**Radial front brake master cylinder for sport motorcycles**

**Who and why**
- For riders and workshops replacing a worn or crash-damaged front brake hand pump.
- Sold without lever, reservoir, hoses or switch. The outlet fittings must stay with it in transit.
- Mid-priced; 20,000 a year.

**Must fit**
- Handlebar 22.2 mm, not drilled, with 25 mm of free bar.
- Existing lever: hub 22.8 mm wide, pivot hole 8 mm, stop arm reaching 32 mm back. The pivot lies 82 mm ahead of the bar's axis, and the lever's plane 8 mm above it.
- The lever takes a 5 mm pin, 19 mm from the pivot towards the grip and 12.5 mm ahead of it. The hand pulls 97 mm from the pivot.
- Brake hose: M10 x 1 hollow bolt, eyes 7 to 10 mm thick. The eye mustn't turn.
- Remote reservoir, 8 mm feed hose. Its direction differs between motorcycles.
- Brake light switch: one M4 screw and a 2.8 mm peg, 32 mm apart.

**Targets**
- At least 2.1 cm³ delivered in one pull, within 55 mm of travel at the hand.
- 100 N at the hand gives at least 11 bar anywhere in the stroke.
- Free travel at the hand: at most 4.5 mm.
- Survives a 300 N pull and a 100 bar proof test.
- Released, the brake doesn't drag, even with hot fluid. Quick pumping draws in no air.
- At most 320 g, and 75 mm along the handlebar.

**Environment**
- DOT 4 fluid, -40 to 120 °C, rain and road dirt.
- Can be bled on the motorcycle with hand tools.

**Maker**
- A light-alloy casting and machining shop with some moulding.
- It can't heat treat or impregnate castings, and its plastics moulds take straight slides only.

---

**What the hand asks of the bore**

The lever multiplies by 97 / 19 = 5.1 at rest. A 300 N pull therefore puts 1,530 N on the push rod and 1,530 - 300 = 1,230 N on the pivot. As the lever swings, the rod's line moves out to about 22.3 mm from the pivot, so the ratio falls to 4.35. Pressure must be checked there, at the end of the stroke.

I choose a 19.05 mm bore (285 mm²) and a 10 mm stroke. The lever turns about 27.5 degrees for this, or 47 mm at the hand. A 15.9 mm bore needs about 12 mm of stroke for 2.1 cm³ and 54 of the 55 mm of travel, which leaves almost no reserve. A 22.2 mm bore needs only 6.6 mm of stroke, yet there it gives (450 - 48) / 388 = 1.04 MPa, or 10.4 bar, short of 11. At 19.05 mm and full stroke, (435 - 60) / 285 gives 13 bar, and a full pull at rest gives 1,530 / 285 = 5.4 MPa, or 54 bar.

**Fitting the stroke between pivot and handlebar**

The bar's near side is only 71 mm behind the pivot. A return spring standing wholly ahead of the piston would push the bore's floor 17 mm back, into the bar. So 17 mm of the spring lies in a pocket in the piston, and the floor stays at 59.5 mm.

The spring is 1.1 mm wire, 8.4 mm outside, with 11 active coils. At 3.4 N/mm it gives 26 N at rest (7.5 mm compressed) and 60 N at full stroke. It is then 17 mm long, against 14.3 mm solid. A headed steel guide keeps it straight, and its 1.5 mm head is the piston's forward stop. The rear stop is a steel washer backed by a circlip.

**Opening to the reservoir, then shutting**

A valve inside the piston could shorten the free travel, but it adds small parts where spring and rod already meet. I use two ports and a lip seal. At rest the primary cup's lip stands 0.7 mm behind a 0.5 mm relief port, so hot fluid can expand. The port is shut after 0.7 + 0.5 = 1.2 mm. A smaller margin would leave less room for the cup's 0.2 mm float, swelling and machining scatter, and a covered port makes the brake drag. I keep the margin, but the free travel then misses its limit, and the buyer has yet to answer on that.

A 2 mm supply port feeds a waist in the piston and overlaps it through the whole stroke. On a quick return, fluid passes the piston's head, which has 0.1 mm of gap a side (about 6 mm²), and folds the primary lip inward. The cup's heel is 17.65 mm across as moulded and about 18.1 mm on the piston, so it clears the bore and can't seal backwards. The two rear lands are closer, at 18.97 mm. The rearmost lies round the centre of the rod's ball, where the side load acts. The second cup is the same piece.

**Following the lever's arc**

The rod's end drops 3.6 mm over a length of 37.3 mm, a tilt of 5.6 degrees. A 7.8 mm ball in the piston allows 8. A snap ring in the piston's hub keeps the ball in place and carries no braking load. The rod is hardened 23MnB4 steel. A folding EPDM boot joins it to the bore's mouth, with a drain notch at the lowest side.

**A pivot that doesn't pinch**

A shoulder bolt tightened hard across the fork would draw the ears onto the lever. Here the bolt is run in until its head touches, eased a quarter turn, and locked by a nut against the near ear. Its 8 mm shank enters that ear by 2 mm, so the thread carries no lever load. Just over half the pivot load falls there, which gives 650 / (7.94 × 1.8) = 45 MPa of bearing pressure.

**Holding a bar that can't be drilled**

The clamp is 22 mm wide and has two M6 bolts 32 mm apart. With both joints open, the cap could be drawn down askew. I close the upper joint first, and the lower one keeps a gap. An arrow on the cap shows which is which. At 8 N m a bolt pulls 8 / (0.2 × 0.006) = 6.7 kN. Counting only the lower bolt, friction holds about 0.15 × 2 × 6,700 × 0.0111 = 22 N m. The pull, 8 mm above the bar's axis, gives 300 × 0.008 = 2.4 N m. The hand is also about 74 mm along the bar from the clamp's middle, which tips the clamp with 300 × 0.074 = 22 N m. The 22 mm wide seat has to take this.

If the cap cracks, the brake comes off the bar. With a 6.4 mm thick ring, the fillets beside the bolt bosses would see an estimated 155 MPa at 8 N m, close to the alloy's yield. I make the ring 8.9 mm thick. Bending stress falls with the square of the thickness, so about 155 × (6.4 / 8.9)² = 80 MPa is left, or 120 MPa if a bolt is overtightened to 12 N m. The bosses are 17.2 mm tall, so that the heads clear the ring, and the bolts are 30 mm long. They enter the body by 12.8 mm, in threads 14 mm deep.

**Hoses**

A spout cast into the body would fix the feed hose's direction. A separate elbow in PA6-GF30 swivels on an O-ring under a circlip. It can't point straight back, where the bar is in its way. Its arm lies nearly square to the stem, since stem and arm in one straight line would exceed 75 mm along the bar.

The outlet faces down, with two cast lugs to stop the hose eye from turning. The hollow bolt is 20 mm long and enters 11 to 8 mm with eyes of 7 to 10 mm and two washers. The outlet's thread is 14 mm deep, which leaves at least 3 mm for crushed washers and scatter in lengths, so the bolt can't jam before it clamps. In transit a bright polypropylene sleeve takes the eye's place. The bleed screw is on the upper side, at the end of the bore, and closes metal to metal.

**A casting that holds pressure without treatment**

Milling the body from solid wastes too much metal and time at 20,000 a year. High-pressure die casting traps gas, which the bore would open into leaks. I choose gravity die casting in A356, with slides for fork and bore, inlet well and bar seat. It asks for 2 degrees of draft, fillets, and 1.2 mm of stock on machined faces.

As the castings get no heat treatment, the sections are sized for metal as cast. The barrel is 14.5 mm in radius, so 100 bar gives 10 × (14.5² + 9.525²) / (14.5² - 9.525²) = 25 MPa. At the holes that cross the bore it is about three times that, 75 MPa, and A356 as cast yields at about 90. Where the outlet's drilling grazes the bore it may be higher, which must be worked out. Under the inlet well the barrel's wall is still 4.5 mm. The bore is honed last, after every hole that crosses it. Relief port and circlip groove are both placed from the milled end of the lever slot, because together they set the free travel.

**The other pieces**

- Piston: turned from 6061-T6 and hard anodised, as it slides on bare aluminium.
- Clamp cap: die cast in A380 with seat and holes cored, so it needs no machining.
- Cups, boot, dust cover and bleed cap: moulded EPDM, which suits DOT 4.
- Elbow: moulded with straight slides, then drilled in the stem and turned on the spigot.
- Pivot bolt, hollow bolt, rod and spring guide: cold headed, which pays at this volume. The rod's hardening must be bought in.
- Bleed screw: turned from hexagon bar. Stop washer: stamped.
- Bought: clamp bolts, lock nut, circlips, snap ring, O-ring and sealing washers.

**Order of assembly**

1. Stretch the cups onto the piston, then fit the rod and its snap ring.
2. Slide spring, guide and piston into the bore, then fit the stop washer, circlip and boot.
3. Press in the O-ring, then fit elbow, circlip and dust cover.
4. Fit the bleed screw with its cap, then the hollow bolt with washers and sleeve.
5. Fit pivot bolt and nut, then the clamp cap. Test for leaks and full return.

**Check against the brief**

- Volume: met. (10 - 1.2) × 0.285 = 2.5 cm³, less a little as the cup settles under pressure.
- Hand travel: met, 47 mm of 55, or 51 with the rod's end play.
- Pressure from 100 N: met, about 13 bar at the worst end against 11, which leaves 60 N at the rod for friction.
- Free travel: missed. 1.2 × 5.1 = 6.1 mm against 4.5. The fitted lip may bring it to about 5, still a miss. The rod's 0.7 mm of end play in the piston adds about 3.6 mm if the lever doesn't rest against the rod. The snap ring can't sit closer to cut this play, as it must still reach its groove squeezed, with the ball in place. Question to the buyer: is 6.1 mm, or 9.7 mm with this play, acceptable, or is a valve worth its extra parts and a new piston? It would shorten the 6.1 mm, but not the play.
- 300 N pull: to be tested. The ear's bearing pressure is 45 MPa, and the rod's groove sees 1,530 / 18.1 = 85 MPa.
- 100 bar proof: to be tested, for porosity in the untreated casting and for yielding where the outlet's drilling grazes the bore.
- No drag, no air on quick pumping: to be tested. Both cups should drag about 4 N at most, against 26 N of spring.
- Mass: not shown. The estimate of 290 g is too near the limit of 320, so it must be summed piece by piece and weighed.
- Size: met, 66 of 75 mm along the bar, on 22 of 25 mm of free bar.
- Interfaces: met by size for lever (23 mm slot for the 22.8 mm hub, 34 mm of room for the 32 mm arm), bar, hoses and switch (peg and screw 32 mm apart), except that the feed hose can't leave straight back. The buyer must say if any motorcycle needs that. Slip and tipping of the clamp are to be tested, and so is the cap with its bolts at 12 N m.
- Fluid, temperature, dirt and bleeding: to be tested.
- Cost: not costed.

One weak spot remains. The piston's head is deliberately loose for refilling, so only the rear lands, which span 7.5 mm, guide it closely. It can tilt until the head rubs, so wear of the bare bore must be tested. If it shows, the head needs closer lands with gaps for the fluid.

The model that follows has no valve in the piston. I won't release it without the buyer's answers on free travel and feed hose, nor before mass, cost and stress are worked out and it has passed the tests listed above.

design.py (build123d, millimetres) builds the pieces and their assembly, and ends with product, the parts list, where each made piece names the folder of its shop programs. Its other words: bodies: what moves as one, the first standing still; joins: how the copies of a body hold; joints: a tree, each at 0 in the pose drawn; holds_by: the pair that keeps a setting, or hand, or load; flexible: thin and springy; stops: copies that meet at the end of a range; springs: their two ends; order: each copy with the way it comes from, and how far; show: about six seconds of the product at work; stands: false if it is held, hung or bolted down; mounted: what a wall, door or bench holds; comes_out: pulls right out; along: threaded on before the wire is fixed; bends: pressed aside as the other moves; part_of: the larger machine; yearly: how many are made in a year; spec: the ratings, loads, sizes and flows of such a product. Part 1 of 2:

FILE: design.py
"""Radial front brake master cylinder, 3/4 inch bore, as sold without lever and hoses."""
import functools
import math

from build123d import *


# Body: x runs down the bore from the lever pivot, z = 0 is the bore's axis, the die parts at y = 0
DRAFT = 2
CROWN_R = 200  # gives draft to faces that cross the die's parting
STOCK = 1.2  # on faces that are machined
SKEW = 15  # the outlet and the clamp stand at this angle to the bore
BARREL_R, BARREL_END, DECK_Z = 14.5, 69, 15.2
COLLAR_R, COLLAR_END, LIP_X = 18, 24, 18
RIB_Y, RIB_TOP, RIB_LOW, RIB_SLOPE = 23, 9.6, 3.4, 0.55
PIVOT_Z, PIVOT_D, PIVOT_THREAD = 19, 8, 6
PIVOT_SEAT, PIVOT_CHIP_ROOM, SPOT_D, SPOT_DEPTH = 2.6, 0.5, 12, 0.8  # reamed seat in the near ear, spot face on the far one
NOSE_R, CHIN_R, CHIN_ANGLE, EAR_LOW = 9.5, 36, 8, 0.6
NEAR_EAR, NEAR_BACK_R, NEAR_BACK_X = 20.5, 22, 16.5
FAR_EAR, FAR_NOSE_R, FAR_BACK_R, FAR_BACK_X = 17.5, 8.4, 60, 36
NUT_SEAT, NUT_PAD_D = 21.2, 15
EAR_ROOT = 9.5
FORK, FORK_LOW, FORK_STEP, FORK_R = 11.5, 12.5, 11, 6  # half widths above and below the step
MOUTH_X, POCKET_Z, POCKET_END = 13.5, 14, 34
DATUM_X = MOUTH_X + 1  # milled end of the lever slot: the ports and the circlip groove are both placed from it
SWITCH_Y, PEG, PEG_D, PEG_H = 28, (5.1, 5.9), 2.8, 2
PEG_PAD, SWITCH_HOLE, SWITCH_THREAD, SWITCH_DEPTH = (6.4, 5.9), (36.6, -0.2), 4, 8
INLET_X, INLET_R, INLET_TOP = 47.5, 12, 27.2
OUTLET, OUTLET_BOSS_X, OUTLET_BOSS_R, OUTLET_BOSS_END = (49.3, -31.5, 11.6), 50.5, 9.7, 35
OUTLET_FACE, OUTLET_FACE_DROP, OUTLET_FACE_R = (22, 18.6), 0.4, 8
LUG_END, LUG_ROOT, LUG_TIP, LOW_LUG = 39.5, (52.2, 21.8), (51.8, 23), (63, 7)
BAR, BAR_D, CLAMP_W = (82, -8, -4.5), 22.2, 22  # seat for a 7/8 inch handlebar
SADDLE_NEAR, SADDLE_FAR, SADDLE_TIP = 22.5, 17, (-29, 5)
BOLT_PITCH, BOLT_BOSS_R, BOLT_BOSS_L, BOLT_THREAD, BOLT_DEPTH = 32, 7, 19, 6, 14
BORE, BORE_FLOOR, BORE_PILOT, BORE_STEP, LEAD_IN = 19.05, 59.5, 18.5, 0.5, 1
MOUTH_D, CLIP_T, CLIP_SLOT, CLIP_DEPTH = 22, 1, 1.1, 0.5  # DIN 472 grooves
PISTON_X, WASHER_PLAY = 23, 0.2  # the piston's rear face at rest
BOOT_BEAD_D, BOOT_SLOT = 23.4, 0.8  # the boot's groove is too narrow to catch the circlip
WELL_D, WELL_Z, GLAND_D, GLAND_Z, FLANGE_D, FLANGE_Z, FLANGE_T = 16, 14, 18.1, 18.3, 20, 21, 2.4
GLAND_LEAD, GLAND_LEAD_ANGLE, GLAND_BLEND = 1, 20, 1  # lead-in for the O-ring (ISO 3601-2), wider than the ring and inside the flange's shoulder
SUPPLY_X, SUPPLY_D, RELIEF_D, RELIEF_LEAD_Z = 41, 2, 0.5, 11.2
RELIEF_MARGIN = 0.7  # from the primary lip at rest to the relief port: room for float, swell and scatter
OUTLET_THREAD, OUTLET_DEPTH, HOSE_EYE = 10, 14, 8  # M10 x 1 banjo port, for hose eyes 7 to 10 thick
PASSAGE, PASSAGE_D, PASSAGE_L = (1.5, -2.3), 3, 30.5  # off the port's axis, so that it opens beyond the primary lip's full stroke
BLEED, BLEED_BOSS_R, BLEED_FACE, BLEED_END = (57.5, 4.5), 8.5, 24, 5
BLEED_THREAD, BLEED_DEPTH, BLEED_PASSAGE = 7, 9, 2.5  # M7 x 1
TAP_ROOM, SINK = 2, 0.2  # drilled beyond each blind thread; countersunk beyond its major diameter
POINT = 1 / math.tan(math.radians(59))  # depth of a drill's point for each mm of radius

# Piston set, from the piston's rear face
PISTON_D, PISTON_L, PISTON_GROOVE_D, PISTON_GROOVE_W = 18.97, 25, 12.5, 3.8
CUP_SEATS, WAIST, WAIST_D, PISTON_NOSE_D = (2.5, 18.7), (7.5, 17.5), 15, 14.5  # the waist lies under the supply port for the whole stroke
PISTON_HEAD_D = 18.85  # the head backs the primary cup all round; on a quick return fluid passes its rim and the cup's lip
SPRING_POCKET_D, SPRING_POCKET, BALL_SEAT_R, BALL_Z = 9, 17, 4, 1.8  # the ball's centre lies inside the seat
HUB_D, HUB_L, HUB_CHAMFER = 11, 2, 0.3  # lengthens the seat, to take the ring that keeps the ball
SNAP_WIRE, SNAP_GAP, SNAP_GROOVE_D, SNAP_SLOT = 0.8, 3, 8.8, 0.9  # DIN 7993 B8; the groove is square, as the shop has no half-round cutter for it
CUP_H, CUP_HEEL, CUP_LIP = 3.6, 1.6, 0.9  # a cup floats 0.2 in its groove
CUP_STRETCH, CUP_GRIP = 0.3, 0.2  # on the piston and in the bore: 13% of squeeze together
CUP_FLARE = 0.9  # the lip stands out beyond the heel, which clears the bore even when stretched and swollen, so that fluid passes it on a quick return
GUIDE_HEAD_D, GUIDE_HEAD_T, GUIDE_D, GUIDE_L = 12, 1.5, 5.8, 16
SPRING_WIRE, SPRING_OD, SPRING_COILS, SPRING_FREE = 1.1, 8.4, 11, 34.5
WASHER_OD, WASHER_ID, WASHER_T = 21.8, 12, 1  # the hole clears the piston's hub, and the rod at full tilt and full stroke
ROD_L, ROD_D, ROD_BODY_D, ROD_BODY_L, ROD_BALL_R = 35.5, 5, 6, 22, 3.9
ROD_GROOVE, ROD_GROOVE_D = (-20.5, -18.5), 4.8
BOOT_RIM, BOOT_RIM_R, BOOT_NECK_R, BOOT_WALL, BOOT_BEAD_W, BOOT_VENT = 3, 9.6, 4.4, 0.9, 0.5, 1
BOOT_FOLDS = [(4, -19.5), (7.9, -16.6), (4.9, -13.2), (9, -10), (6, -6.4), (10, -2.9)]  # middle of the bellows' wall, from neck to rim

# Inlet
STEM_D, ELBOW_H, ARM_RISE, ARM_SWING, ARM_L = 8.4, 16.1, 12, -5, 32.5
SEAM_AT, BEAD_AT, BEAD_D, ELBOW_BORE, SPIGOT_D, SPIGOT_L = 7, 25, 10.5, 5, 15.8, 5
SPIGOT_LEAD, SPIGOT_STOCK = 0.4, 0.3
O_RING_ID, O_RING_CORD = 15.5, 1.5
GATE_FLAT = 9.3  # from the stem's axis to a flat on the flange, where the gate's stub clears the body as the elbow swivels
COVER_RIM, COVER_H = 2, 3.8

# Screws and fittings
PIVOT_END, NUT_H = 28.5, 6
# The pivot bolt is run in until its head touches, eased a quarter turn, and locked in the ear's thread by the nut at 6 N m: no ear is pinched
PIVOT_EASE, PIVOT_PILOT = 0.25, 2  # the shank enters the near ear, so the thread bears no lever load
PIVOT_HEAD_D, PIVOT_HEAD_H, PIVOT_HEAD_ROUND, PIVOT_KEY, PIVOT_KEY_DEPTH = 11, 3.5, 2, 4, 3
BANJO_HEAD_D, BANJO_HEAD_H, BANJO_HEAD_ROUND = 15, 5.5, 3.6
BANJO_L, BANJO_THREAD, BANJO_BORE, BANJO_CROSS = 20, 12.5, 4, 3
SOCKET_D, SOCKET_DEPTH = 6.75, 3.3  # T40
SLEEVE_L, SLEEVE_D, SLEEVE_FLARE_D, SLEEVE_BORE, RING_T = 9.5, 14.4, 15.2, 10.6, 1
BLEEDER_TIP, BLEEDER_NOSE_D, BLEEDER_NOSE, BLEEDER_ROOT_D, BLEEDER_RELIEF = 0.5, 5.4, 5, 5.6, 2
BLEEDER_HEX, BLEEDER_AF, BLEEDER_L, NIPPLE_D, NIPPLE_NECK_D, NIPPLE_AT, NIPPLE_LAND = (16, 21.5), 8, 29, 6, 4.6, 24, 2
BLEEDER_BORE, BLEEDER_BORE_END, BLEEDER_CROSS, BLEEDER_CROSS_Z = 2.5, 2, 1.2, 3
CAP_R, CAP_BOSS_H, CAP_GAP = 20, 17.2, 1.2  # thick enough for bolts overtightened to 12 N m
ARROW_L, ARROW_W, ARROW_H = 7, 6, 0.6
CLAMP_BOLT_L = 30  # tightened to 8 N m, the one at the arrow first

SHOULDER_X = PISTON_X + WASHER_PLAY
STROKE = BORE_FLOOR - GUIDE_HEAD_T - PISTON_X - PISTON_L
SPRING_AT = PISTON_X + PISTON_L - SPRING_POCKET
SPRING_FITTED = BORE_FLOOR - GUIDE_HEAD_T - SPRING_AT
RELIEF_X = PISTON_X + CUP_SEATS[1] + CUP_H + RELIEF_MARGIN + RELIEF_D / 2
PORTS = [(SUPPLY_X, SUPPLY_D, 8), (RELIEF_X, SUPPLY_D, RELIEF_LEAD_Z), (RELIEF_X, RELIEF_D, 9)]  # place, drill, floor
FORK_CUTS = [(DATUM_X, FORK_STEP - 0.5), (POCKET_END, POCKET_Z)]  # end, floor
MOUTH_GROOVE = PISTON_X - WASHER_T - CLIP_T
BOOT_GROOVE = MOUTH_GROOVE - BOOT_RIM
INLET_GROOVE = FLANGE_Z + FLANGE_T
GLAND_TOP, GLAND_MOUTH_R = FLANGE_Z - GLAND_LEAD, GLAND_D / 2 + GLAND_LEAD * math.tan(math.radians(GLAND_LEAD_ANGLE))
SPOT_Y, PIVOT_DRILL_D, PIVOT_DRILLED = FAR_EAR - SPOT_DEPTH, PIVOT_D - 0.2, FORK + PIVOT_SEAT + PIVOT_CHIP_ROOM
BLEED_SEAT = BLEED_FACE - BLEED_DEPTH - TAP_ROOM - (BLEED_THREAD - 1 - BLEED_PASSAGE) / 2 * POINT
TAPER = math.tan(math.radians(DRAFT))
UP = (Align.CENTER, Align.CENTER, Align.MIN)

# Local frames on the body, each with its z along a hole and pointing out of it (the bore's points in)
AT_BORE = Location((0, 0, 0), (0, 90, 0))
AT_INLET = Location((INLET_X, 0, 0))
AT_OUTLET = Location(OUTLET, (0, 0, -SKEW)) * Rot(90, 0, 0)
AT_BLEED = Location((BLEED[0], 0, BLEED[1]), (-90, 0, 0))
AT_PIVOT = Location((0, 0, PIVOT_Z), (-90, 0, 0))
AT_SIDE = Location(Plane.XZ)
AT_BAR = Location(BAR, (0, 0, -SKEW))
AT_CLAMP = AT_BAR * Location(Plane.YZ)
BOLTS = [(side * BOLT_PITCH / 2, 0) for side in (-1, 1)]


def turned(*profile):
    """A round solid about z from its (radius, z) outline."""
    with BuildPart() as solid:
        with BuildSketch(Plane.XZ):
            Polygon(*profile, align=None)
        revolve(axis=Axis.Z)
    return solid.part


def drilled(d, top, depth):
    """A hole from z = top that ends in the drill's point."""
    return turned((0, top), (d / 2, top), (d / 2, top - depth), (0, top - depth - d / 2 * POINT))


def tapped(d, pitch, top, depth):
    """A blind thread with its countersink, and the tap drill's room below it."""
    core, low = (d - pitch) / 2, top - depth
    return turned((0, top), (d / 2 + SINK, top), (d / 2, top - SINK), (d / 2, low), (core, low), (core, low - TAP_ROOM), (0, low - TAP_ROOM - core * POINT))


CHIN = Vector(0, PIVOT_Z) + Vector(CHIN_R - NOSE_R, 0).rotate(Axis.Z, CHIN_ANGLE)


def ear_outline(nose_r, back_r, back_x):
    nose = CHIN - Vector(CHIN_R - nose_r, 0).rotate(Axis.Z, CHIN_ANGLE)
    with BuildSketch() as outline:
        with BuildLine():
            CenterArc(nose, nose_r, 90, 90 + CHIN_ANGLE)
            chin = CenterArc(CHIN, CHIN_R, 180 + CHIN_ANGLE, math.degrees(math.asin((CHIN.Y - EAR_LOW) / CHIN_R)) - CHIN_ANGLE)
            back = CenterArc(nose + (0, nose_r - back_r), back_r, 90, -math.degrees(math.asin((back_x - nose.X) / back_r)))
            Polyline(chin @ 1, (back_x + 1, EAR_LOW), back @ 1)
        make_face()
        fillet(outline.vertices().sort_by(Axis.X)[-1], 6)
        fillet(outline.vertices().sort_by_distance(back @ 1)[0], 2.5)
        fillet(outline.vertices().sort_by_distance(chin @ 1)[0], 3)
    return outline.sketch


def near_ear():
    with BuildPart() as ear:
        with BuildSketch(Plane.YZ.offset(-12)) as side:
            Polygon((0, -5), (0, 30), (-NEAR_EAR, 30), (-NEAR_EAR, RIB_TOP + (RIB_Y - NEAR_EAR) * RIB_SLOPE), (-RIB_Y, RIB_TOP), (-RIB_Y, -5), align=None)
            fillet(side.vertices().filter_by_position(Axis.Y, 5, 20), 2)
        extrude(amount=35)
        with BuildSketch(Plane.XZ.offset(EAR_ROOT)):
            add(ear_outline(NOSE_R, NEAR_BACK_R, NEAR_BACK_X))
        extrude(amount=15, taper=DRAFT, mode=Mode.INTERSECT)
        fillet([e for e in ear.edges(Select.NEW) if e.bounding_box().max.Y < -15], 1.5)
        add(AT_PIVOT * turned((0, 2 - NEAR_EAR), (0, -NUT_SEAT - STOCK), (5.8, -NUT_SEAT - STOCK), (7.6, 2 - NEAR_EAR)))  # pad under the nut
        with BuildSketch(Plane.XY.offset(13)):  # the nose is bevelled
            Polygon((-6.6, -24), (-12.8, -13), (-20, -13), (-20, -24), align=None)
        revolve(axis=Axis((8, 0, 13), (0, 1, 0)), revolution_arc=85, mode=Mode.SUBTRACT)
        with BuildSketch(Plane.XZ.offset(NEAR_EAR - 2)):  # pad for the switch's peg
            with Locations(PEG_PAD):
                SlotOverall(10.4, 7.9)
        extrude(amount=SWITCH_Y + PEG_H + STOCK - NEAR_EAR + 2, taper=DRAFT)
        fillet(ear.edges(Select.NEW), 0.8)
    return ear.part


def far_ear():
    with BuildPart() as ear:
        with BuildSketch(Plane.XZ.offset(-EAR_ROOT)):
            add(ear_outline(FAR_NOSE_R, FAR_BACK_R, FAR_BACK_X))
        extrude(amount=EAR_ROOT - FAR_EAR, taper=DRAFT)
        fillet(ear.faces().sort_by(Axis.Y)[-1].edges(), 1.2)
    return ear.part


def collar():
    """The thick ring round the mouth; the curve under the ears runs on through it to the lip."""
    with BuildPart() as ring:
        with BuildSketch() as half:
            Polygon((-8, 0), (COLLAR_END + 5, 0), (COLLAR_END + 5, BARREL_R - 0.6), (COLLAR_END + 1.5, BARREL_R), (COLLAR_END, COLLAR_R), (-8, COLLAR_R), align=None)
            fillet(half.vertices().filter_by_position(Axis.X, COLLAR_END - 1, COLLAR_END + 2), 2.5)
        revolve(axis=Axis.X)
        split(bisect_by=Plane.XY.offset(FORK_STEP - 2), keep=Keep.BOTTOM)
        with BuildPart(mode=Mode.INTERSECT):
            with BuildSketch(Plane.XZ):
                with Locations(CHIN):
                    Circle(CHIN_R + EAR_ROOT * TAPER)
                with Locations((LIP_X, 0)):
                    Rectangle(20, 50, align=(Align.MIN, Align.CENTER))
            extrude(amount=20, taper=DRAFT, both=True)
    return ring.part


def trunk():
    """Barrel, deck and the rib along its near side."""
    with BuildPart() as bar:
        with BuildSketch(Plane.YZ.offset(MOUTH_X - 1)) as section:
            with BuildLine():
                edge = (-RIB_Y + (DECK_Z - 0.4 - RIB_TOP) / RIB_SLOPE, DECK_Z - 0.4)
                ThreePointArc((BARREL_R, edge[1]), (0, DECK_Z), edge)
                Polyline(edge, (-RIB_Y, RIB_TOP), (-RIB_Y, RIB_LOW), (0, RIB_LOW - RIB_Y * TAPER), (BARREL_R, 0), (BARREL_R, edge[1]))
            make_face()
            Circle(BARREL_R)
            fillet(section.vertices().filter_by_position(Axis.Y, edge[1] - 0.1, edge[1] + 0.1), 6)
            fillet(section.vertices().sort_by_distance((-RIB_Y, RIB_TOP))[0], 2)
            fillet([v for v in section.vertices() if v.X < -10 and 0 < v.Y < RIB_LOW + 0.1], 1.8)
        extrude(amount=BARREL_END)
        with Locations((BARREL_END - CROWN_R, 0, 0)):
            Cylinder(CROWN_R, 60, rotation=(0, 0, 180), mode=Mode.INTERSECT)
        fillet(bar.faces().sort_by(Axis.X)[-1].edges(), 1.6)
    return bar.part


def saddle():
    """The body's half of the clamp, with a boss for each bolt."""
    side, high = BOLT_PITCH / 2 + 1.5, CLAMP_W / 2
    with BuildPart() as block:
        with BuildSketch(Plane(AT_BAR)) as plan:
            Polygon((STOCK, -side), (STOCK, side), (-SADDLE_FAR, side), SADDLE_TIP, (-SADDLE_NEAR, -side), align=None)
            fillet(plan.vertices().filter_by_position(Axis.X, -40, -10), 8)
        extrude(amount=CLAMP_W, both=True)
        with BuildSketch(Plane.YZ):  # crowned, for draft
            with BuildLine():
                top, low = (ThreePointArc((-30, BAR[2] + way * (high - 1.2)), (0, BAR[2] + way * high), (30, BAR[2] + way * (high - 1.2))) for way in (1, -1))
                Line(top @ 0, low @ 0)
                Line(top @ 1, low @ 1)
            make_face()
        extrude(amount=100, mode=Mode.INTERSECT)
        joint = block.faces().sort_by(Axis(AT_CLAMP))[-1].edges()
        fillet([e for e in block.edges() if e not in joint and abs(e.center().Z - BAR[2]) > high - 2], 1.5)
        for v, _ in BOLTS:
            with BuildSketch(Plane(AT_BAR)) as boss:
                with Locations((STOCK, v)):
                    Rectangle(BOLT_BOSS_L + STOCK, BOLT_BOSS_R, align=(Align.MAX, Align.MIN))
                fillet(boss.vertices().group_by(Axis.Y)[-1].sort_by(Axis.X)[0], 6)
            revolve(axis=Axis(AT_CLAMP * Pos(v, 0)))
            fillet([e for e in block.edges(Select.NEW) if Plane(AT_CLAMP).to_local_coords(e.center()).Z < 0], 1.5)
    return block.part


def casting_cores():
    """What the die's three slides leave free: fork and bore, inlet well, handlebar seat."""
    with BuildPart() as fork:
        with BuildSketch(Plane.YZ.offset(POCKET_END - 1)):
            Rectangle(2 * EAR_ROOT + 0.4, 90)
        extrude(amount=-60, taper=-DRAFT / 2)
        with BuildSketch(Plane.XZ):
            Polygon((MOUTH_X, -50), (POCKET_END, -50), (POCKET_END, POCKET_Z + 1), (MOUTH_X, POCKET_Z + 0.5), align=None)
        extrude(amount=20, both=True, mode=Mode.SUBTRACT)
        with BuildSketch(Plane.YZ.offset(MOUTH_X)):
            with Locations((0, FORK_STEP)):
                RectangleRounded(2 * FORK_LOW, 60, 1, align=(Align.CENTER, Align.MAX))
        extrude(amount=-40, taper=-DRAFT / 2)
        add(AT_BORE * turned((0, 0), (9.4, 0), (8.7, PISTON_X), (7.6, BORE_FLOOR - 2), (6.6, BORE_FLOOR - STOCK), (0, BORE_FLOOR - STOCK)))
    well = AT_INLET * turned((0, WELL_Z + STOCK), (6, WELL_Z + STOCK), (7, WELL_Z + 2), (8.2, 45), (0, 45))
    with BuildPart() as seat:
        with BuildSketch(Plane.XY.offset(BAR[2])):
            with BuildLine():
                back = CenterArc(BAR[:2], BAR_D / 2 - 1.3, 90 + DRAFT, 180 - 2 * DRAFT)
                Polyline(back @ 1, back @ 1 + (back % 1) * 10, back @ 0 - (back % 0) * 10, back @ 0)
            make_face()
        extrude(amount=CLAMP_W / 2 + 0.5, both=True)
    return fork.part, well, seat.part


def inlet_boss():
    return AT_INLET * turned((0, 8), (INLET_R + (INLET_TOP - 8) * TAPER, 8), (INLET_R, INLET_TOP + STOCK), (0, INLET_TOP + STOCK))


def long_lug():
    with BuildPart() as lug:
        with BuildSketch(Plane.XZ):
            with Locations(LUG_ROOT):
                RectangleRounded(12.4, 9, 2.8)
        with BuildSketch(Plane.XZ.offset(LUG_END)):
            with Locations(LUG_TIP):
                RectangleRounded(10, 5.2, 2.3)
        loft(ruled=True)
        fillet(lug.faces().sort_by(Axis.Y)[0].edges(), 0.6)
        add(inlet_boss())
        fillet(lug.edges(Select.NEW), 1.2)
    return lug.part


def boss(outline, at, start, end):
    """A drafted boss along y, from start to end."""
    with BuildPart() as solid:
        with BuildSketch(Plane.XZ.offset(-start)):
            with Locations(at):
                add(outline)
        extrude(amount=start - end, taper=DRAFT)
    return solid.part

@functools.cache
def body_casting():
    blended = [
        (saddle(), 1.2),
        (inlet_boss(), 3.5),
        (boss(Circle(OUTLET_BOSS_R), (OUTLET_BOSS_X, OUTLET[2]), 0, -OUTLET_BOSS_END), 1.3),
        (boss(Circle(BLEED_BOSS_R), BLEED, 0, BLEED_FACE + STOCK), 1.2),
        (boss(RectangleRounded(10.6, 10, 2.7), SWITCH_HOLE, -8, -SWITCH_Y - STOCK), 1),
        (boss(RectangleRounded(7, 8, 2.5), LOW_LUG, -8, -LUG_END), 0.8),  # with the long lug it keeps the hose eye from turning
    ]
    with BuildPart() as body:
        add(trunk())
        for feature, radius in blended:
            add(feature)
            fillet(body.edges(Select.NEW), radius)
        add([long_lug(), collar()])
        add(near_ear())
        fillet([e for e in body.edges(Select.NEW) if e.center().X > NEAR_BACK_X - 1.5 and e.center().Z > RIB_TOP], 1.5)  # the ear's back blends into the deck
        add(far_ear())
        add(casting_cores(), mode=Mode.SUBTRACT)
    return body.part

def machined_room():
    """All that the cutters take out of the casting."""
    with BuildPart() as room:
        # bore, with its lead-in, mouth and grooves for boot and circlip
        mouth, groove, bead = MOUTH_D / 2, MOUTH_D / 2 + CLIP_DEPTH, BOOT_BEAD_D / 2
        add(AT_BORE * turned(
            (0, 10), (mouth, 10), (mouth, BOOT_GROOVE), (bead, BOOT_GROOVE), (bead, BOOT_GROOVE + BOOT_SLOT), (mouth, BOOT_GROOVE + BOOT_SLOT),
            (mouth, MOUTH_GROOVE), (groove, MOUTH_GROOVE), (groove, MOUTH_GROOVE + CLIP_SLOT), (mouth, MOUTH_GROOVE + CLIP_SLOT),
            (mouth, SHOULDER_X), (BORE / 2 + LEAD_IN * math.tan(math.radians(30)), SHOULDER_X), (BORE / 2, SHOULDER_X + LEAD_IN),
            (BORE / 2, BORE_FLOOR - BORE_STEP), (BORE_PILOT / 2, BORE_FLOOR - BORE_STEP), (BORE_PILOT / 2, BORE_FLOOR), (0, BORE_FLOOR)))
        # inlet well, the O-ring's bore with its rounded lead-in, supply port and relief port
        flange, groove, over = FLANGE_D / 2, FLANGE_D / 2 + CLIP_DEPTH, INLET_R + 1
        with BuildSketch(Plane(AT_INLET * Plane.XZ.location)) as well:
            Polygon((0, WELL_Z), (WELL_D / 2, WELL_Z), (WELL_D / 2, GLAND_Z), (GLAND_D / 2, GLAND_Z), (GLAND_D / 2, GLAND_TOP), (GLAND_MOUTH_R, FLANGE_Z), (flange, FLANGE_Z),
                    (flange, INLET_GROOVE), (groove, INLET_GROOVE), (groove, INLET_GROOVE + CLIP_SLOT), (flange, INLET_GROOVE + CLIP_SLOT),
                    (flange, INLET_TOP), (over, INLET_TOP), (over, INLET_TOP + 5), (0, INLET_TOP + 5), align=None)
            fillet(well.vertices().sort_by_distance((GLAND_D / 2, GLAND_TOP))[0], GLAND_BLEND)
        revolve(axis=Axis(AT_INLET))
        add([Pos(x, 0, 0) * drilled(d, WELL_Z + 1, WELL_Z + 1 - low) for x, d, low in PORTS])
        # slot for the lever, and the pocket in which its stop arm swings
        for end, low in FORK_CUTS:
            with BuildSketch(Plane.XY.offset(low)):
                with Locations((end, 0)):
                    RectangleRounded(60, 2 * FORK, FORK_R, align=(Align.MAX, Align.CENTER))
            extrude(amount=20)
        # pivot: seat for the nut, thread, a bearing for the shank in each ear, and a spot face for the head
        add(AT_PIVOT * turned((0, -30), (NUT_PAD_D / 2, -30), (NUT_PAD_D / 2, -NUT_SEAT), (PIVOT_THREAD / 2, -NUT_SEAT), (PIVOT_THREAD / 2, -FORK - PIVOT_SEAT),
                              (PIVOT_D / 2, -FORK - PIVOT_SEAT), (PIVOT_D / 2, SPOT_Y), (SPOT_D / 2, SPOT_Y), (SPOT_D / 2, 30), (0, 30)))
        add(AT_PIVOT * drilled(PIVOT_DRILL_D, 0, PIVOT_DRILLED))
        # switch mount: both pads in one plane, a peg on one and an M4 thread in the other
        peg, tip = PEG_D / 2, SWITCH_Y + PEG_H
        add(AT_SIDE * Pos(PEG) * turned((0, tip), (peg - 0.3, tip), (peg, tip - 0.3), (peg, SWITCH_Y), (8, SWITCH_Y), (8, tip + 2), (0, tip + 2)))
        add(AT_SIDE * Pos(SWITCH_HOLE) * turned((0, SWITCH_Y), (6, SWITCH_Y), (6, tip), (0, tip)))
        add(AT_SIDE * Pos(SWITCH_HOLE) * tapped(SWITCH_THREAD, 0.7, SWITCH_Y, SWITCH_DEPTH))
        # outlet: face, thread, and a drilling from the thread's floor into the end of the bore
        with BuildSketch(Plane(AT_OUTLET)):
            with Locations((0, -OUTLET_FACE_DROP)):
                RectangleRounded(*OUTLET_FACE, OUTLET_FACE_R)
        extrude(amount=15)
        core, floor = (OUTLET_THREAD - 1) / 2, -OUTLET_DEPTH - TAP_ROOM
        add(AT_OUTLET * turned((0, 1), (OUTLET_THREAD / 2 + SINK + 1, 1), (OUTLET_THREAD / 2, -SINK), (OUTLET_THREAD / 2, -OUTLET_DEPTH), (core, -OUTLET_DEPTH), (core, floor), (0, floor)))
        add(AT_OUTLET * Pos(PASSAGE) * drilled(PASSAGE_D, 0, PASSAGE_L))
        # bleeder port
        add(AT_BLEED * turned((0, BLEED_FACE), (BLEED_BOSS_R, BLEED_FACE), (BLEED_BOSS_R, BLEED_FACE + 2), (0, BLEED_FACE + 2)))
        add([AT_BLEED * tapped(BLEED_THREAD, 1, BLEED_FACE, BLEED_DEPTH), AT_BLEED * drilled(BLEED_PASSAGE, BLEED_FACE, BLEED_FACE - BLEED_END)])
        # handlebar seat, joint face and bolt threads
        with BuildSketch(Plane(AT_BAR)):
            Circle(BAR_D / 2)
            Rectangle(10, 60, align=(Align.MIN, Align.CENTER))
        extrude(amount=CLAMP_W / 2 + 1, both=True)
        add([AT_CLAMP * Pos(place) * tapped(BOLT_THREAD, 1, 0, BOLT_DEPTH) for place in BOLTS])
    return room.part


@functools.cache
def make_body():
    casting = body_casting()
    with BuildPart() as body:
        add(casting)
        add(machined_room(), mode=Mode.SUBTRACT)
    return body.part


def make_clamp_cap():
    with BuildPart() as cap:
        with BuildSketch(Plane.XZ):
            Circle(CAP_R)
        extrude(amount=CLAMP_W, both=True)
        with BuildSketch():
            Rectangle(60, CLAMP_W)
        extrude(amount=CAP_R + 1, taper=DRAFT, mode=Mode.INTERSECT)
        fillet(cap.edges().filter_by(GeomType.LINE, reverse=True), 1)
        with BuildPart(mode=Mode.PRIVATE) as lug:  # solid to the bolt's head, so that no counterbore notches the ring
            Cone(BOLT_BOSS_R + 0.2, BOLT_BOSS_R - 0.3, CAP_BOSS_H, align=UP)
            fillet(lug.edges().sort_by(Axis.Z)[-1], 0.8)
        with Locations(*BOLTS):
            add(lug.part)
        fillet([e for e in cap.edges(Select.NEW) if e.center().Z > 1], 1.5)
        with BuildSketch(Plane.XY.offset(CAP_R + ARROW_H)):  # points to the foot that closes, which is uppermost on the handlebar
            Polygon((ARROW_L / 2, 0), (-ARROW_L / 2, ARROW_W / 2), (-ARROW_L / 2, -ARROW_W / 2), align=None)
        extrude(amount=-2, taper=-10)
        with BuildSketch(Plane.XZ):
            Circle(BAR_D / 2)
            with Locations((0, CAP_GAP)):  # the joint on the outlet's side stays open, so that its bolt squeezes the bar
                Rectangle(30, 5, align=(Align.MAX, Align.MAX))
        extrude(amount=CLAMP_W, both=True, mode=Mode.SUBTRACT)
        with Locations(*BOLTS):
            Cone(3.75, 3.3, CAP_BOSS_H, align=UP, mode=Mode.SUBTRACT)
    return cap.part


def make_piston():
    land, head, root, nose = PISTON_D / 2, PISTON_HEAD_D / 2, PISTON_GROOVE_D / 2, PISTON_NOSE_D / 2
    hub, (rear, front) = HUB_D / 2, CUP_SEATS
    with BuildPart() as piston:
        add(turned(
            (0, -HUB_L), (hub - HUB_CHAMFER, -HUB_L), (hub, HUB_CHAMFER - HUB_L), (hub, 0),
            (land - 0.4, 0), (land, 0.4), (land, rear), (root, rear), (root, rear + PISTON_GROOVE_W), (land, rear + PISTON_GROOVE_W),
            (land, WAIST[0]), (WAIST_D / 2, WAIST[0]), (WAIST_D / 2, WAIST[1]), (head, WAIST[1]), (head, front), (root, front),
            (root, front + PISTON_GROOVE_W), (nose, front + PISTON_GROOVE_W), (nose, PISTON_L - 1), (nose - 0.6, PISTON_L), (0, PISTON_L)))
        with Locations((0, 0, BALL_Z + ROD_BALL_R - BALL_SEAT_R)):
            Sphere(BALL_SEAT_R, mode=Mode.SUBTRACT)
            Cylinder(BALL_SEAT_R, BALL_Z + HUB_L, align=(Align.CENTER, Align.CENTER, Align.MAX), mode=Mode.SUBTRACT)
        with Locations((0, 0, -SNAP_SLOT)):  # far enough behind the ball for the squeezed ring to reach it
            Cylinder(SNAP_GROOVE_D / 2, SNAP_SLOT, align=UP, mode=Mode.SUBTRACT)
        with Locations((0, 0, PISTON_L - SPRING_POCKET)):
            Cylinder(SPRING_POCKET_D / 2, SPRING_POCKET, align=UP, mode=Mode.SUBTRACT)
    return piston.part


def make_cup():  # the heel clears the bore and only the thin lip rubs
    inner, lip = PISTON_GROOVE_D / 2 - CUP_STRETCH, BORE / 2 + CUP_GRIP
    heel = lip - CUP_FLARE
    return turned((inner, 0), (heel, 0), (heel, CUP_HEEL), (lip, CUP_H), (lip - CUP_LIP, CUP_H), (heel - CUP_LIP, CUP_HEEL),
                  (inner + CUP_LIP + 0.4, CUP_HEEL), (inner + CUP_LIP, CUP_H), (inner, CUP_H))


def make_spring():
    with BuildPart() as spring:
        Cylinder(SPRING_OD / 2, SPRING_FITTED, align=UP)
        Cylinder(SPRING_OD / 2 - SPRING_WIRE, SPRING_FITTED, align=UP, mode=Mode.SUBTRACT)
    return spring.part


GUIDE_PIN = [(0, -GUIDE_L), (GUIDE_D / 2 - 0.8, -GUIDE_L), (GUIDE_D / 2, 2 - GUIDE_L), (GUIDE_D / 2, -0.2), (GUIDE_D / 2 + 0.2, 0)]
GUIDE_HEAD = [(GUIDE_HEAD_D / 2, 0), (GUIDE_HEAD_D / 2, GUIDE_HEAD_T - 0.3), (GUIDE_HEAD_D / 2 - 0.3, GUIDE_HEAD_T), (0, GUIDE_HEAD_T)]


def make_spring_guide():
    return turned(*GUIDE_PIN, *GUIDE_HEAD)


def make_stop_washer():
    with BuildPart() as washer:
        with BuildSketch():
            Circle(WASHER_OD / 2)
            Circle(WASHER_ID / 2, mode=Mode.SUBTRACT)
        extrude(amount=WASHER_T)
    return washer.part


ROD_SHANK = [(0, -ROD_L), (ROD_D / 2 - 0.4, -ROD_L), (ROD_D / 2, 0.4 - ROD_L), (ROD_D / 2, -ROD_BODY_L - 1.4), (ROD_BODY_D / 2, -ROD_BODY_L),
             (ROD_BODY_D / 2, BALL_Z - math.sqrt(ROD_BALL_R**2 - (ROD_BODY_D / 2) ** 2))]


def make_push_rod():
    with BuildPart() as rod:
        with BuildSketch(Plane.XZ):
            with BuildLine():
                shank = Polyline((0, BALL_Z + ROD_BALL_R), *ROD_SHANK)
                ThreePointArc(shank @ 1, (ROD_BALL_R, BALL_Z), shank @ 0)  # ball end
            make_face()
            with Locations((ROD_GROOVE_D / 2, ROD_GROOVE[0])):  # groove for the boot
                Rectangle(2, ROD_GROOVE[1] - ROD_GROOVE[0], align=Align.MIN, mode=Mode.SUBTRACT)
        revolve(axis=Axis.Z)
    return rod.part


BOOT_END = MOUTH_GROOVE - PISTON_X


def make_boot():  # neck, two folds, and the rim with its bead
    neck, rim, seat, (low, high) = ROD_GROOVE_D / 2 - 0.15, MOUTH_D / 2 + 0.25, BOOT_END - BOOT_RIM, ROD_GROOVE
    with BuildPart() as boot:
        with BuildSketch(Plane.XZ):
            with BuildLine():
                FilletPolyline(*BOOT_FOLDS, radius=0.9)
                offset(amount=BOOT_WALL / 2)
            make_face()
            Polygon((neck, low), (BOOT_NECK_R, low), (BOOT_NECK_R, high), (neck, high), align=None)
            Polygon((BOOT_RIM_R, seat), (BOOT_BEAD_D / 2, seat), (BOOT_BEAD_D / 2, seat + BOOT_BEAD_W), (rim, seat + BOOT_SLOT),
                    (rim, BOOT_END - 0.6), (rim - 0.6, BOOT_END), (BOOT_RIM_R, BOOT_END), align=None)
        revolve(axis=Axis.Z)
        with Locations((0, 0.5 - MOUTH_D / 2, BOOT_END)):  # the room behind the piston breathes and drains here, inside the mouth, at the side that is lowest on the handlebar
            Box(BOOT_VENT, 2, BOOT_RIM, align=(Align.CENTER, Align.MAX, Align.MAX), mode=Mode.SUBTRACT)
    return boot.part


AT_ARM = Location((0, 0, ELBOW_H), (ARM_RISE - 90, 0, 0))
STEM_DRILLED = ELBOW_H + 0.5


def elbow_cores():
    bore, mouth = ELBOW_BORE / 2, SPIGOT_D / 2 - 1.4
    stem = turned((0, -SPIGOT_L), (mouth, -SPIGOT_L), (mouth - 0.9, -1.8), (bore + 0.4, 1), (0.6, 11), (0, 11.2))
    return stem, AT_ARM * turned((0, -1), (bore - 0.3, -1), (bore + 0.1, ARM_L), (0, ARM_L))


def elbow_moulding(stock=SPIGOT_STOCK):
    stem, flange, spigot, tube = STEM_D / 2, FLANGE_D / 2 - 0.1, SPIGOT_D / 2 + stock, STEM_D / 2 - 0.2
    with BuildPart() as elbow:
        with BuildSketch(Plane.XZ) as upright:
            with BuildLine():  # spigot and flange
                Polyline((0, ELBOW_H + stem), (0, -SPIGOT_L), (spigot - SPIGOT_LEAD, -SPIGOT_L), (spigot, 1 - SPIGOT_L), (spigot, 0), (flange, 0),
                         (flange, FLANGE_T - 0.1), (stem, FLANGE_T - 0.1), (stem, ELBOW_H))
                CenterArc((0, ELBOW_H), stem, 0, 90)
            make_face()
            fillet(upright.vertices().sort_by_distance((stem, FLANGE_T))[0], 1)
        revolve(axis=Axis.Z)
        split(bisect_by=Plane.YZ.offset(GATE_FLAT), keep=Keep.BOTTOM)
        with BuildSketch(Plane(AT_ARM * Plane.XZ.location)) as arm:  # for a hose of 7 to 8 inside
            Polygon((0, 0), (tube + 0.1, 0), (tube + 0.1, SEAM_AT), (tube, SEAM_AT), (tube, BEAD_AT), (BEAD_D / 2, BEAD_AT), (BEAD_D / 2, BEAD_AT + 3),
                    (tube + 0.3, BEAD_AT + 5.5), (tube + 0.2, ARM_L), (0, ARM_L), align=None)
            fillet(arm.vertices().filter_by_position(Axis.Y, BEAD_AT + 1, ARM_L - 1), 3)
            fillet([v for v in arm.vertices() if v.X > tube + 0.1 and v.Y in (BEAD_AT, ARM_L)], 0.5)
        revolve(axis=Axis(AT_ARM))
        add(elbow_cores(), mode=Mode.SUBTRACT)
    return elbow.part


def make_inlet_elbow():
    with BuildPart() as elbow:
        add(elbow_moulding(stock=0))
        add(Rot(180, 0, 0) * drilled(ELBOW_BORE, 0, STEM_DRILLED), mode=Mode.SUBTRACT)  # the stem is drilled and the spigot turned, as the mould has no slanted slide
    return elbow.part


def make_dust_cover():
    hole, rim, plug = STEM_D / 2 - 0.2, INLET_R + 0.2, FLANGE_D / 2 + 0.4
    with BuildPart() as cover:
        add(turned((hole, COVER_H), (hole + 0.8, COVER_H), (rim, COVER_RIM), (rim, 0), (plug, 0), (plug, -1.2), (plug - 0.6, -1.8), (plug - 1.8, -1.8), (plug - 2, 0.5), (hole, COVER_H - 2.2)))
        fillet([e for e in cover.edges().filter_by(GeomType.CIRCLE) if e.radius > rim - 0.1], 0.25)
    return cover.part


PIVOT_HEAD_Y = SPOT_Y + PIVOT_EASE
PIVOT_L, PIVOT_SHANK, PIVOT_SHANK_R = PIVOT_HEAD_Y + PIVOT_END, PIVOT_HEAD_Y + FORK + PIVOT_PILOT, PIVOT_D / 2 - 0.03
PIVOT_BLANK_R, PIVOT_THREAD_END = (PIVOT_THREAD - 0.65) / 2, -PIVOT_SHANK - 1.5
PIVOT_SHOULDER = [(PIVOT_BLANK_R, -PIVOT_SHANK), (PIVOT_SHANK_R - 0.2, -PIVOT_SHANK), (PIVOT_SHANK_R, 0.2 - PIVOT_SHANK), (PIVOT_SHANK_R, 0)]


def make_pivot_bolt():
    crest, head = PIVOT_THREAD / 2, PIVOT_HEAD_D / 2
    with BuildPart() as bolt:
        add(turned((0, -PIVOT_L), (crest - 0.6, -PIVOT_L), (crest, 0.6 - PIVOT_L), (crest, PIVOT_THREAD_END), (PIVOT_BLANK_R, PIVOT_THREAD_END),
                   *PIVOT_SHOULDER, (head, 0), (head, PIVOT_HEAD_H), (0, PIVOT_HEAD_H)))
        fillet(bolt.edges().sort_by(Axis.Z)[-1], PIVOT_HEAD_ROUND)
        with BuildSketch(Plane.XY.offset(PIVOT_HEAD_H)):
            RegularPolygon(PIVOT_KEY / 2, 6, major_radius=False)
        extrude(amount=-PIVOT_KEY_DEPTH, mode=Mode.SUBTRACT)
    return bolt.part


def make_lock_nut():
    with BuildPart() as nut:  # DIN 985 M6
        with BuildSketch():
            RegularPolygon(5, 6, major_radius=False)
        extrude(amount=4)
        add(turned((0, 0), (5.1, 0), (5.9, 0.45), (5.9, 3.4), (4.9, 4), (0, 4)), mode=Mode.INTERSECT)
        Cylinder(4.85, NUT_H, align=UP)
        fillet(nut.edges().sort_by(Axis.Z)[-1], 0.8)
        add(turned((0, 0), (3, 0), (3, NUT_H - 0.6), (3.9, NUT_H - 0.6), (3.9, NUT_H), (0, NUT_H)), mode=Mode.SUBTRACT)
    return nut.part


def six_lobes():
    with BuildSketch() as socket:
        Circle(SOCKET_D / 2)
        with PolarLocations(0.55 * SOCKET_D, 6):
            Circle(0.19 * SOCKET_D, mode=Mode.SUBTRACT)
        fillet(socket.vertices(), 0.5)
    return socket.sketch


BANJO_NECK_R = (OUTLET_THREAD - 0.65) / 2
BANJO_NECK = [(BANJO_NECK_R, -2.5), (OUTLET_THREAD / 2, -1.8), (OUTLET_THREAD / 2, 0)]
BANJO_EYE = RING_T + HOSE_EYE / 2
BANJO_BORE_DEPTH = BANJO_L - BANJO_EYE + 2

def make_banjo_bolt():
    crest, head = OUTLET_THREAD / 2, BANJO_HEAD_D / 2
    with BuildPart() as bolt:
        add(turned((0, -BANJO_L), (crest - 0.6, -BANJO_L), (crest, 0.6 - BANJO_L), (crest, BANJO_THREAD - BANJO_L), (BANJO_NECK_R, BANJO_THREAD - BANJO_L),
                   *BANJO_NECK, (head, 0), (head, BANJO_HEAD_H), (0, BANJO_HEAD_H)))
        fillet(bolt.edges().sort_by(Axis.Z)[-1], BANJO_HEAD_ROUND)
        with BuildSketch(Plane.XY.offset(BANJO_HEAD_H)):
            add(six_lobes())
        extrude(amount=-SOCKET_DEPTH, mode=Mode.SUBTRACT)
        add(Rot(180, 0, 0) * drilled(BANJO_BORE, BANJO_L, BANJO_BORE_DEPTH), mode=Mode.SUBTRACT)
        with Locations((0, 0, -BANJO_EYE)):
            Cylinder(BANJO_CROSS / 2, 2 * head, rotation=(0, 90, 0), mode=Mode.SUBTRACT)
    return bolt.part


def make_sleeve():  # stands in for the hose eye in transit, with the banjo bolt finger tight
    with BuildPart() as sleeve:
        with BuildSketch(Plane.XZ):
            with BuildLine():
                Polyline((SLEEVE_D / 2, 0), (SLEEVE_BORE / 2 + 0.15, 0), (SLEEVE_BORE / 2, SLEEVE_L), (SLEEVE_FLARE_D / 2, SLEEVE_L))
                TangentArc((SLEEVE_D / 2, 0), (SLEEVE_FLARE_D / 2, SLEEVE_L), tangent=(TAPER / 2, 1))
            make_face()
        revolve(axis=Axis.Z)
    return sleeve.part

def make_bleed_screw():  # z = 0 where its cone meets the seat; tightened to 5 N m
    nose, crest, root, neck, (low, high) = BLEEDER_NOSE_D / 2, BLEED_THREAD / 2, BLEEDER_ROOT_D / 2, NIPPLE_NECK_D / 2, BLEEDER_HEX
    with BuildPart() as screw:
        with BuildSketch(Plane.XY.offset(-1)):
            RegularPolygon(BLEEDER_AF / 2, 6, major_radius=False)
        extrude(amount=BLEEDER_L + 1)
        add(turned((0, -BLEEDER_TIP), (BLEED_PASSAGE / 2 - BLEEDER_TIP, -BLEEDER_TIP), (nose, nose - BLEED_PASSAGE / 2), (nose, BLEEDER_NOSE),
                   (crest, BLEEDER_NOSE + crest - nose), (crest, low - BLEEDER_RELIEF), (root, low - BLEEDER_RELIEF), (root, low), (BLEEDER_AF, low), (BLEEDER_AF, high),
                   (neck, high), (neck, NIPPLE_AT), (NIPPLE_D / 2, NIPPLE_AT), (NIPPLE_D / 2, NIPPLE_AT + NIPPLE_LAND), (neck, BLEEDER_L), (0, BLEEDER_L)), mode=Mode.INTERSECT)
        add(drilled(BLEEDER_BORE, BLEEDER_L, BLEEDER_L - BLEEDER_BORE_END), mode=Mode.SUBTRACT)
        with Locations((0, 0, BLEEDER_CROSS_Z)):
            Cylinder(BLEEDER_CROSS / 2, 10, rotation=(90, 0, 0), mode=Mode.SUBTRACT)
    return screw.part


TETHER_Z, BLEED_CAP_Z = BLEEDER_HEX[0] - 1.8, BLEEDER_HEX[1] + 0.2


def bleed_cap_core():
    neck, bulb, ring = NIPPLE_NECK_D / 2 + 0.2, NIPPLE_D / 2 - 0.15, BLEED_THREAD / 2 - 0.6
    return turned((0, TETHER_Z), (ring, TETHER_Z), (ring, BLEED_CAP_Z), (neck, BLEED_CAP_Z + 0.8), (neck, NIPPLE_AT - 0.2), (bulb, NIPPLE_AT),
                  (bulb, NIPPLE_AT + NIPPLE_LAND), (neck, BLEEDER_L + 0.2), (0, BLEEDER_L + 0.2))


def make_bleed_cap():
    loop = (BLEED_CAP_Z + 1.3 - TETHER_Z) / 2
    with BuildPart() as cap:
        add(turned((0, BLEED_CAP_Z), (5, BLEED_CAP_Z), (5, NIPPLE_AT + 1), (4, BLEEDER_L + 2), (0, BLEEDER_L + 2)))
        fillet(cap.edges().sort_by(Axis.Z)[-1], 1.2)
        with Locations((0, 0, TETHER_Z)):
            Cylinder(5, 1.6, align=UP)
        with BuildSketch(Plane.XZ):  # the tether keeps the cap on the screw
            with Locations((0, TETHER_Z + 0.1 + loop)):
                SlotCenterToCenter(12, 2 * loop)
                SlotCenterToCenter(12, 2 * loop - 2.2, mode=Mode.SUBTRACT)
            split(bisect_by=Plane.YZ.offset(4))
        extrude(amount=1.5, both=True)
        add(bleed_cap_core(), mode=Mode.SUBTRACT)
    return cap.part


def make_circlip(bore, lug, back, gap):  # DIN 472, sprung into its groove
    outer, hole = bore / 2 + CLIP_DEPTH, 2
    reach, across = outer - lug + hole, gap / 2 + hole
    turn = math.asin(across / reach)
    with BuildPart() as ring:
        with BuildSketch() as flat:
            Circle(outer + back)
            with Locations((0, -0.2 * back)):
                Circle(outer - 0.8 * back, mode=Mode.SUBTRACT)
            with Locations(Rot(0, 0, math.degrees(turn))):
                with Locations((-gap / 4, -outer)):
                    Rectangle(2 * hole + gap / 2, 2 * lug)
            mirror(about=Plane.YZ)
            Circle(outer, mode=Mode.INTERSECT)
            Rectangle(gap, 2 * outer, align=(Align.CENTER, Align.MAX), mode=Mode.SUBTRACT)
            fillet(flat.vertices(), 0.2 * back)
            with Locations(*[(side * across, -reach * math.cos(turn)) for side in (-1, 1)]):
                Circle(hole / 2, mode=Mode.SUBTRACT)
        extrude(amount=CLIP_T)
    return ring.part


def make_snap_ring():  # DIN 7993 B8, sprung into its groove; the rod's ball can't pass it
    radius = (SNAP_GROOVE_D - SNAP_WIRE) / 2
    with BuildPart() as ring:
        Torus(radius, SNAP_WIRE / 2, major_angle=360 - math.degrees(SNAP_GAP / radius))
    return ring.part


def make_o_ring():
    with BuildPart() as ring:
        Torus((O_RING_ID + O_RING_CORD) / 2, O_RING_CORD / 2)
    return ring.part


def make_sealing_ring():  # DIN 7603 10 x 14
    with BuildPart() as ring:
        add(turned((5.1, 0), (7, 0), (7, RING_T), (5.1, RING_T)))
        chamfer(ring.edges().filter_by(GeomType.CIRCLE), 0.1)
    return ring.part


def make_clamp_bolt():  # ISO 7380 M6
    with BuildPart() as bolt:
        with BuildSketch(Plane.XZ):
            with BuildLine():
                side = Polyline((2.1, 3.3), (0, 3.3), (0, -CLAMP_BOLT_L), (2.4, -CLAMP_BOLT_L), (3, 0.6 - CLAMP_BOLT_L), (3, 0), (5.25, 0), (5.25, 0.5))
                RadiusArc(side @ 1, side @ 0, -5.6)
            make_face()
        revolve(axis=Axis.Z)
        with BuildSketch(Plane.XY.offset(3.3)):
            RegularPolygon(2, 6, major_radius=False)
        extrude(amount=-2.1, mode=Mode.SUBTRACT)
    return bolt.part


HOME = Location((0, 0, COLLAR_R))
BORE_AXIS, INLET_AXIS, OUTLET_AXIS, BLEED_AXIS, PIVOT_AXIS, CLAMP_FACE = (HOME * at for at in (AT_BORE, AT_INLET, AT_OUTLET, AT_BLEED, AT_PIVOT, AT_CLAMP))
ELBOW_AXIS = INLET_AXIS * Location((0, 0, FLANGE_Z), (0, 0, ARM_SWING))

if __name__ == "__main__":
    cup, sealing_ring, clamp_bolt = make_cup(), make_sealing_ring(), make_clamp_bolt()
    assembly = Compound(children=[
        HOME * make_body(),  # Body-1
        CLAMP_FACE * make_clamp_cap(),  # Clamp cap-1
        *[CLAMP_FACE * Pos(*place, CAP_BOSS_H) * clamp_bolt for place in BOLTS],  # Clamp bolt
        BORE_AXIS * Pos(0, 0, PISTON_X) * make_piston(),  # Piston-1
        *[BORE_AXIS * Pos(0, 0, PISTON_X + seat) * cup for seat in CUP_SEATS],  # Cup
        BORE_AXIS * Pos(0, 0, SPRING_AT) * make_spring(),  # Return spring-1
        BORE_AXIS * Pos(0, 0, BORE_FLOOR - GUIDE_HEAD_T) * make_spring_guide(),  # Spring guide-1
        BORE_AXIS * Pos(0, 0, PISTON_X - WASHER_T) * make_stop_washer(),  # Stop washer-1
        BORE_AXIS * Pos(0, 0, MOUTH_GROOVE) * make_circlip(MOUTH_D, 4.2, 2.5, 5.1),  # Piston circlip-1
        BORE_AXIS * Pos(0, 0, PISTON_X) * make_push_rod(),  # Push rod-1
        BORE_AXIS * Pos(0, 0, PISTON_X - SNAP_SLOT / 2) * make_snap_ring(),  # Rod snap ring-1
        BORE_AXIS * Pos(0, 0, PISTON_X) * make_boot(),  # Boot-1
        ELBOW_AXIS * make_inlet_elbow(),  # Inlet elbow-1
        INLET_AXIS * Pos(0, 0, (GLAND_Z + GLAND_TOP) / 2) * make_o_ring(),  # Inlet O-ring-1
        INLET_AXIS * Pos(0, 0, INLET_GROOVE) * make_circlip(FLANGE_D, 4.2, 2.3, 5),  # Inlet circlip-1
        INLET_AXIS * Pos(0, 0, INLET_TOP) * make_dust_cover(),  # Dust cover-1
        PIVOT_AXIS * Pos(0, 0, PIVOT_HEAD_Y) * make_pivot_bolt(),  # Pivot bolt-1
        PIVOT_AXIS * Location((0, 0, -NUT_SEAT), (180, 0, 3)) * make_lock_nut(),  # Lock nut-1
        *[OUTLET_AXIS * Pos(0, 0, z) * sealing_ring for z in (0, RING_T + SLEEVE_L)],  # Sealing ring
        OUTLET_AXIS * Pos(0, 0, RING_T) * make_sleeve(),  # Sleeve-1
        OUTLET_AXIS * Pos(0, 0, 2 * RING_T + SLEEVE_L) * make_banjo_bolt(),  # Banjo bolt-1
        BLEED_AXIS * Pos(0, 0, BLEED_SEAT) * make_bleed_screw(),  # Bleed screw-1
        BLEED_AXIS * Pos(0, 0, BLEED_SEAT) * make_bleed_cap(),  # Bleed cap-1
    ])


def on(frame, z, x=0, y=0):
    """A point of a local frame, in the product's coordinates."""
    return list((frame * Pos(x, y, z)).position)


def way(frame):
    return list(frame.z_axis.direction)


def thread(d, pitch, start, end, male=False):
    return {"male": male, "d": d, "pitch": pitch, "from": start, "to": end}


HOSE_MOUTH = on(ELBOW_AXIS * AT_ARM, ARM_L - 1)
BLEED_TURNS = math.ceil(BLEED_FACE - BLEED_SEAT - BLEEDER_NOSE)  # until it leaves its thread
HAND, LEVER_RATIO = 300, 5.1
GRIP_BAR = round(10 * HAND * LEVER_RATIO / (math.pi / 4 * BORE**2))
ROD_TILT = 8  # the lever's arc needs 5.6 at full stroke; the boot's neck bends aside with the rod

product = {
    "name": "Radial front brake master cylinder, 19.05 bore",
    "yearly": 20000,
    "pieces": {
        "Body": {"folder": "body", "material": "aluminium A356", "finish": "black paint", "threads": [
            thread(PIVOT_THREAD, 1, on(AT_PIVOT, -PIVOT_DRILLED), on(AT_PIVOT, -NUT_SEAT)),
            *(thread(BOLT_THREAD, 1, on(AT_CLAMP, 0, *place), on(AT_CLAMP, -BOLT_DEPTH, *place)) for place in BOLTS),
            thread(SWITCH_THREAD, 0.7, on(AT_SIDE, SWITCH_Y, *SWITCH_HOLE), on(AT_SIDE, SWITCH_Y - SWITCH_DEPTH, *SWITCH_HOLE)),
            thread(OUTLET_THREAD, 1, on(AT_OUTLET, 0), on(AT_OUTLET, -OUTLET_DEPTH)),
            thread(BLEED_THREAD, 1, on(AT_BLEED, BLEED_FACE), on(AT_BLEED, BLEED_FACE - BLEED_DEPTH))]},
        "Clamp cap": {"folder": "clamp_cap", "material": "aluminium A380", "finish": "black paint"},
        "Piston": {"folder": "piston", "material": "aluminium 6061-T6", "finish": "grey anodised aluminium"},
        "Cup": {"folder": "cup", "material": "rubber EPDM", "finish": "black rubber"},
        "Return spring": {"folder": "return_spring", "material": "spring steel", "finish": "spring steel"},
        "Spring guide": {"folder": "spring_guide", "material": "cold-heading steel C10C", "finish": "phosphated steel"},
        "Stop washer": {"folder": "stop_washer", "material": "steel DC01", "finish": "zinc steel"},
        "Push rod": {"folder": "push_rod", "material": "bolt steel 23MnB4", "finish": "blackened steel"},  # the coat is black zinc flake
        "Boot": {"folder": "boot", "material": "rubber EPDM", "finish": "black rubber"},
        "Inlet elbow": {"folder": "inlet_elbow", "material": "PA6-GF30", "finish": "black plastic"},
        "Dust cover": {"folder": "dust_cover", "material": "rubber EPDM", "finish": "black rubber"},
        "Pivot bolt": {"folder": "pivot_bolt", "material": "bolt steel 23MnB4", "finish": "zinc steel",
                       "threads": [thread(PIVOT_THREAD, 1, [0, 0, -PIVOT_L], [0, 0, PIVOT_THREAD_END], True)]},
        "Sleeve": {"folder": "sleeve", "material": "PP", "finish": "#f98a08 plastic"},
        "Banjo bolt": {"folder": "banjo_bolt", "material": "bolt steel 23MnB4", "finish": "dark grey steel",
                       "threads": [thread(OUTLET_THREAD, 1, [0, 0, -BANJO_L], [0, 0, BANJO_THREAD - BANJO_L], True)]},
        "Bleed screw": {"folder": "bleed_screw", "material": "steel C45", "finish": "zinc steel",
                        "threads": [thread(BLEED_THREAD, 1, [0, 0, BLEEDER_NOSE], [0, 0, BLEEDER_HEX[0] - BLEEDER_RELIEF], True)]},
        "Bleed cap": {"folder": "bleed_cap", "material": "rubber EPDM", "finish": "black rubber"},
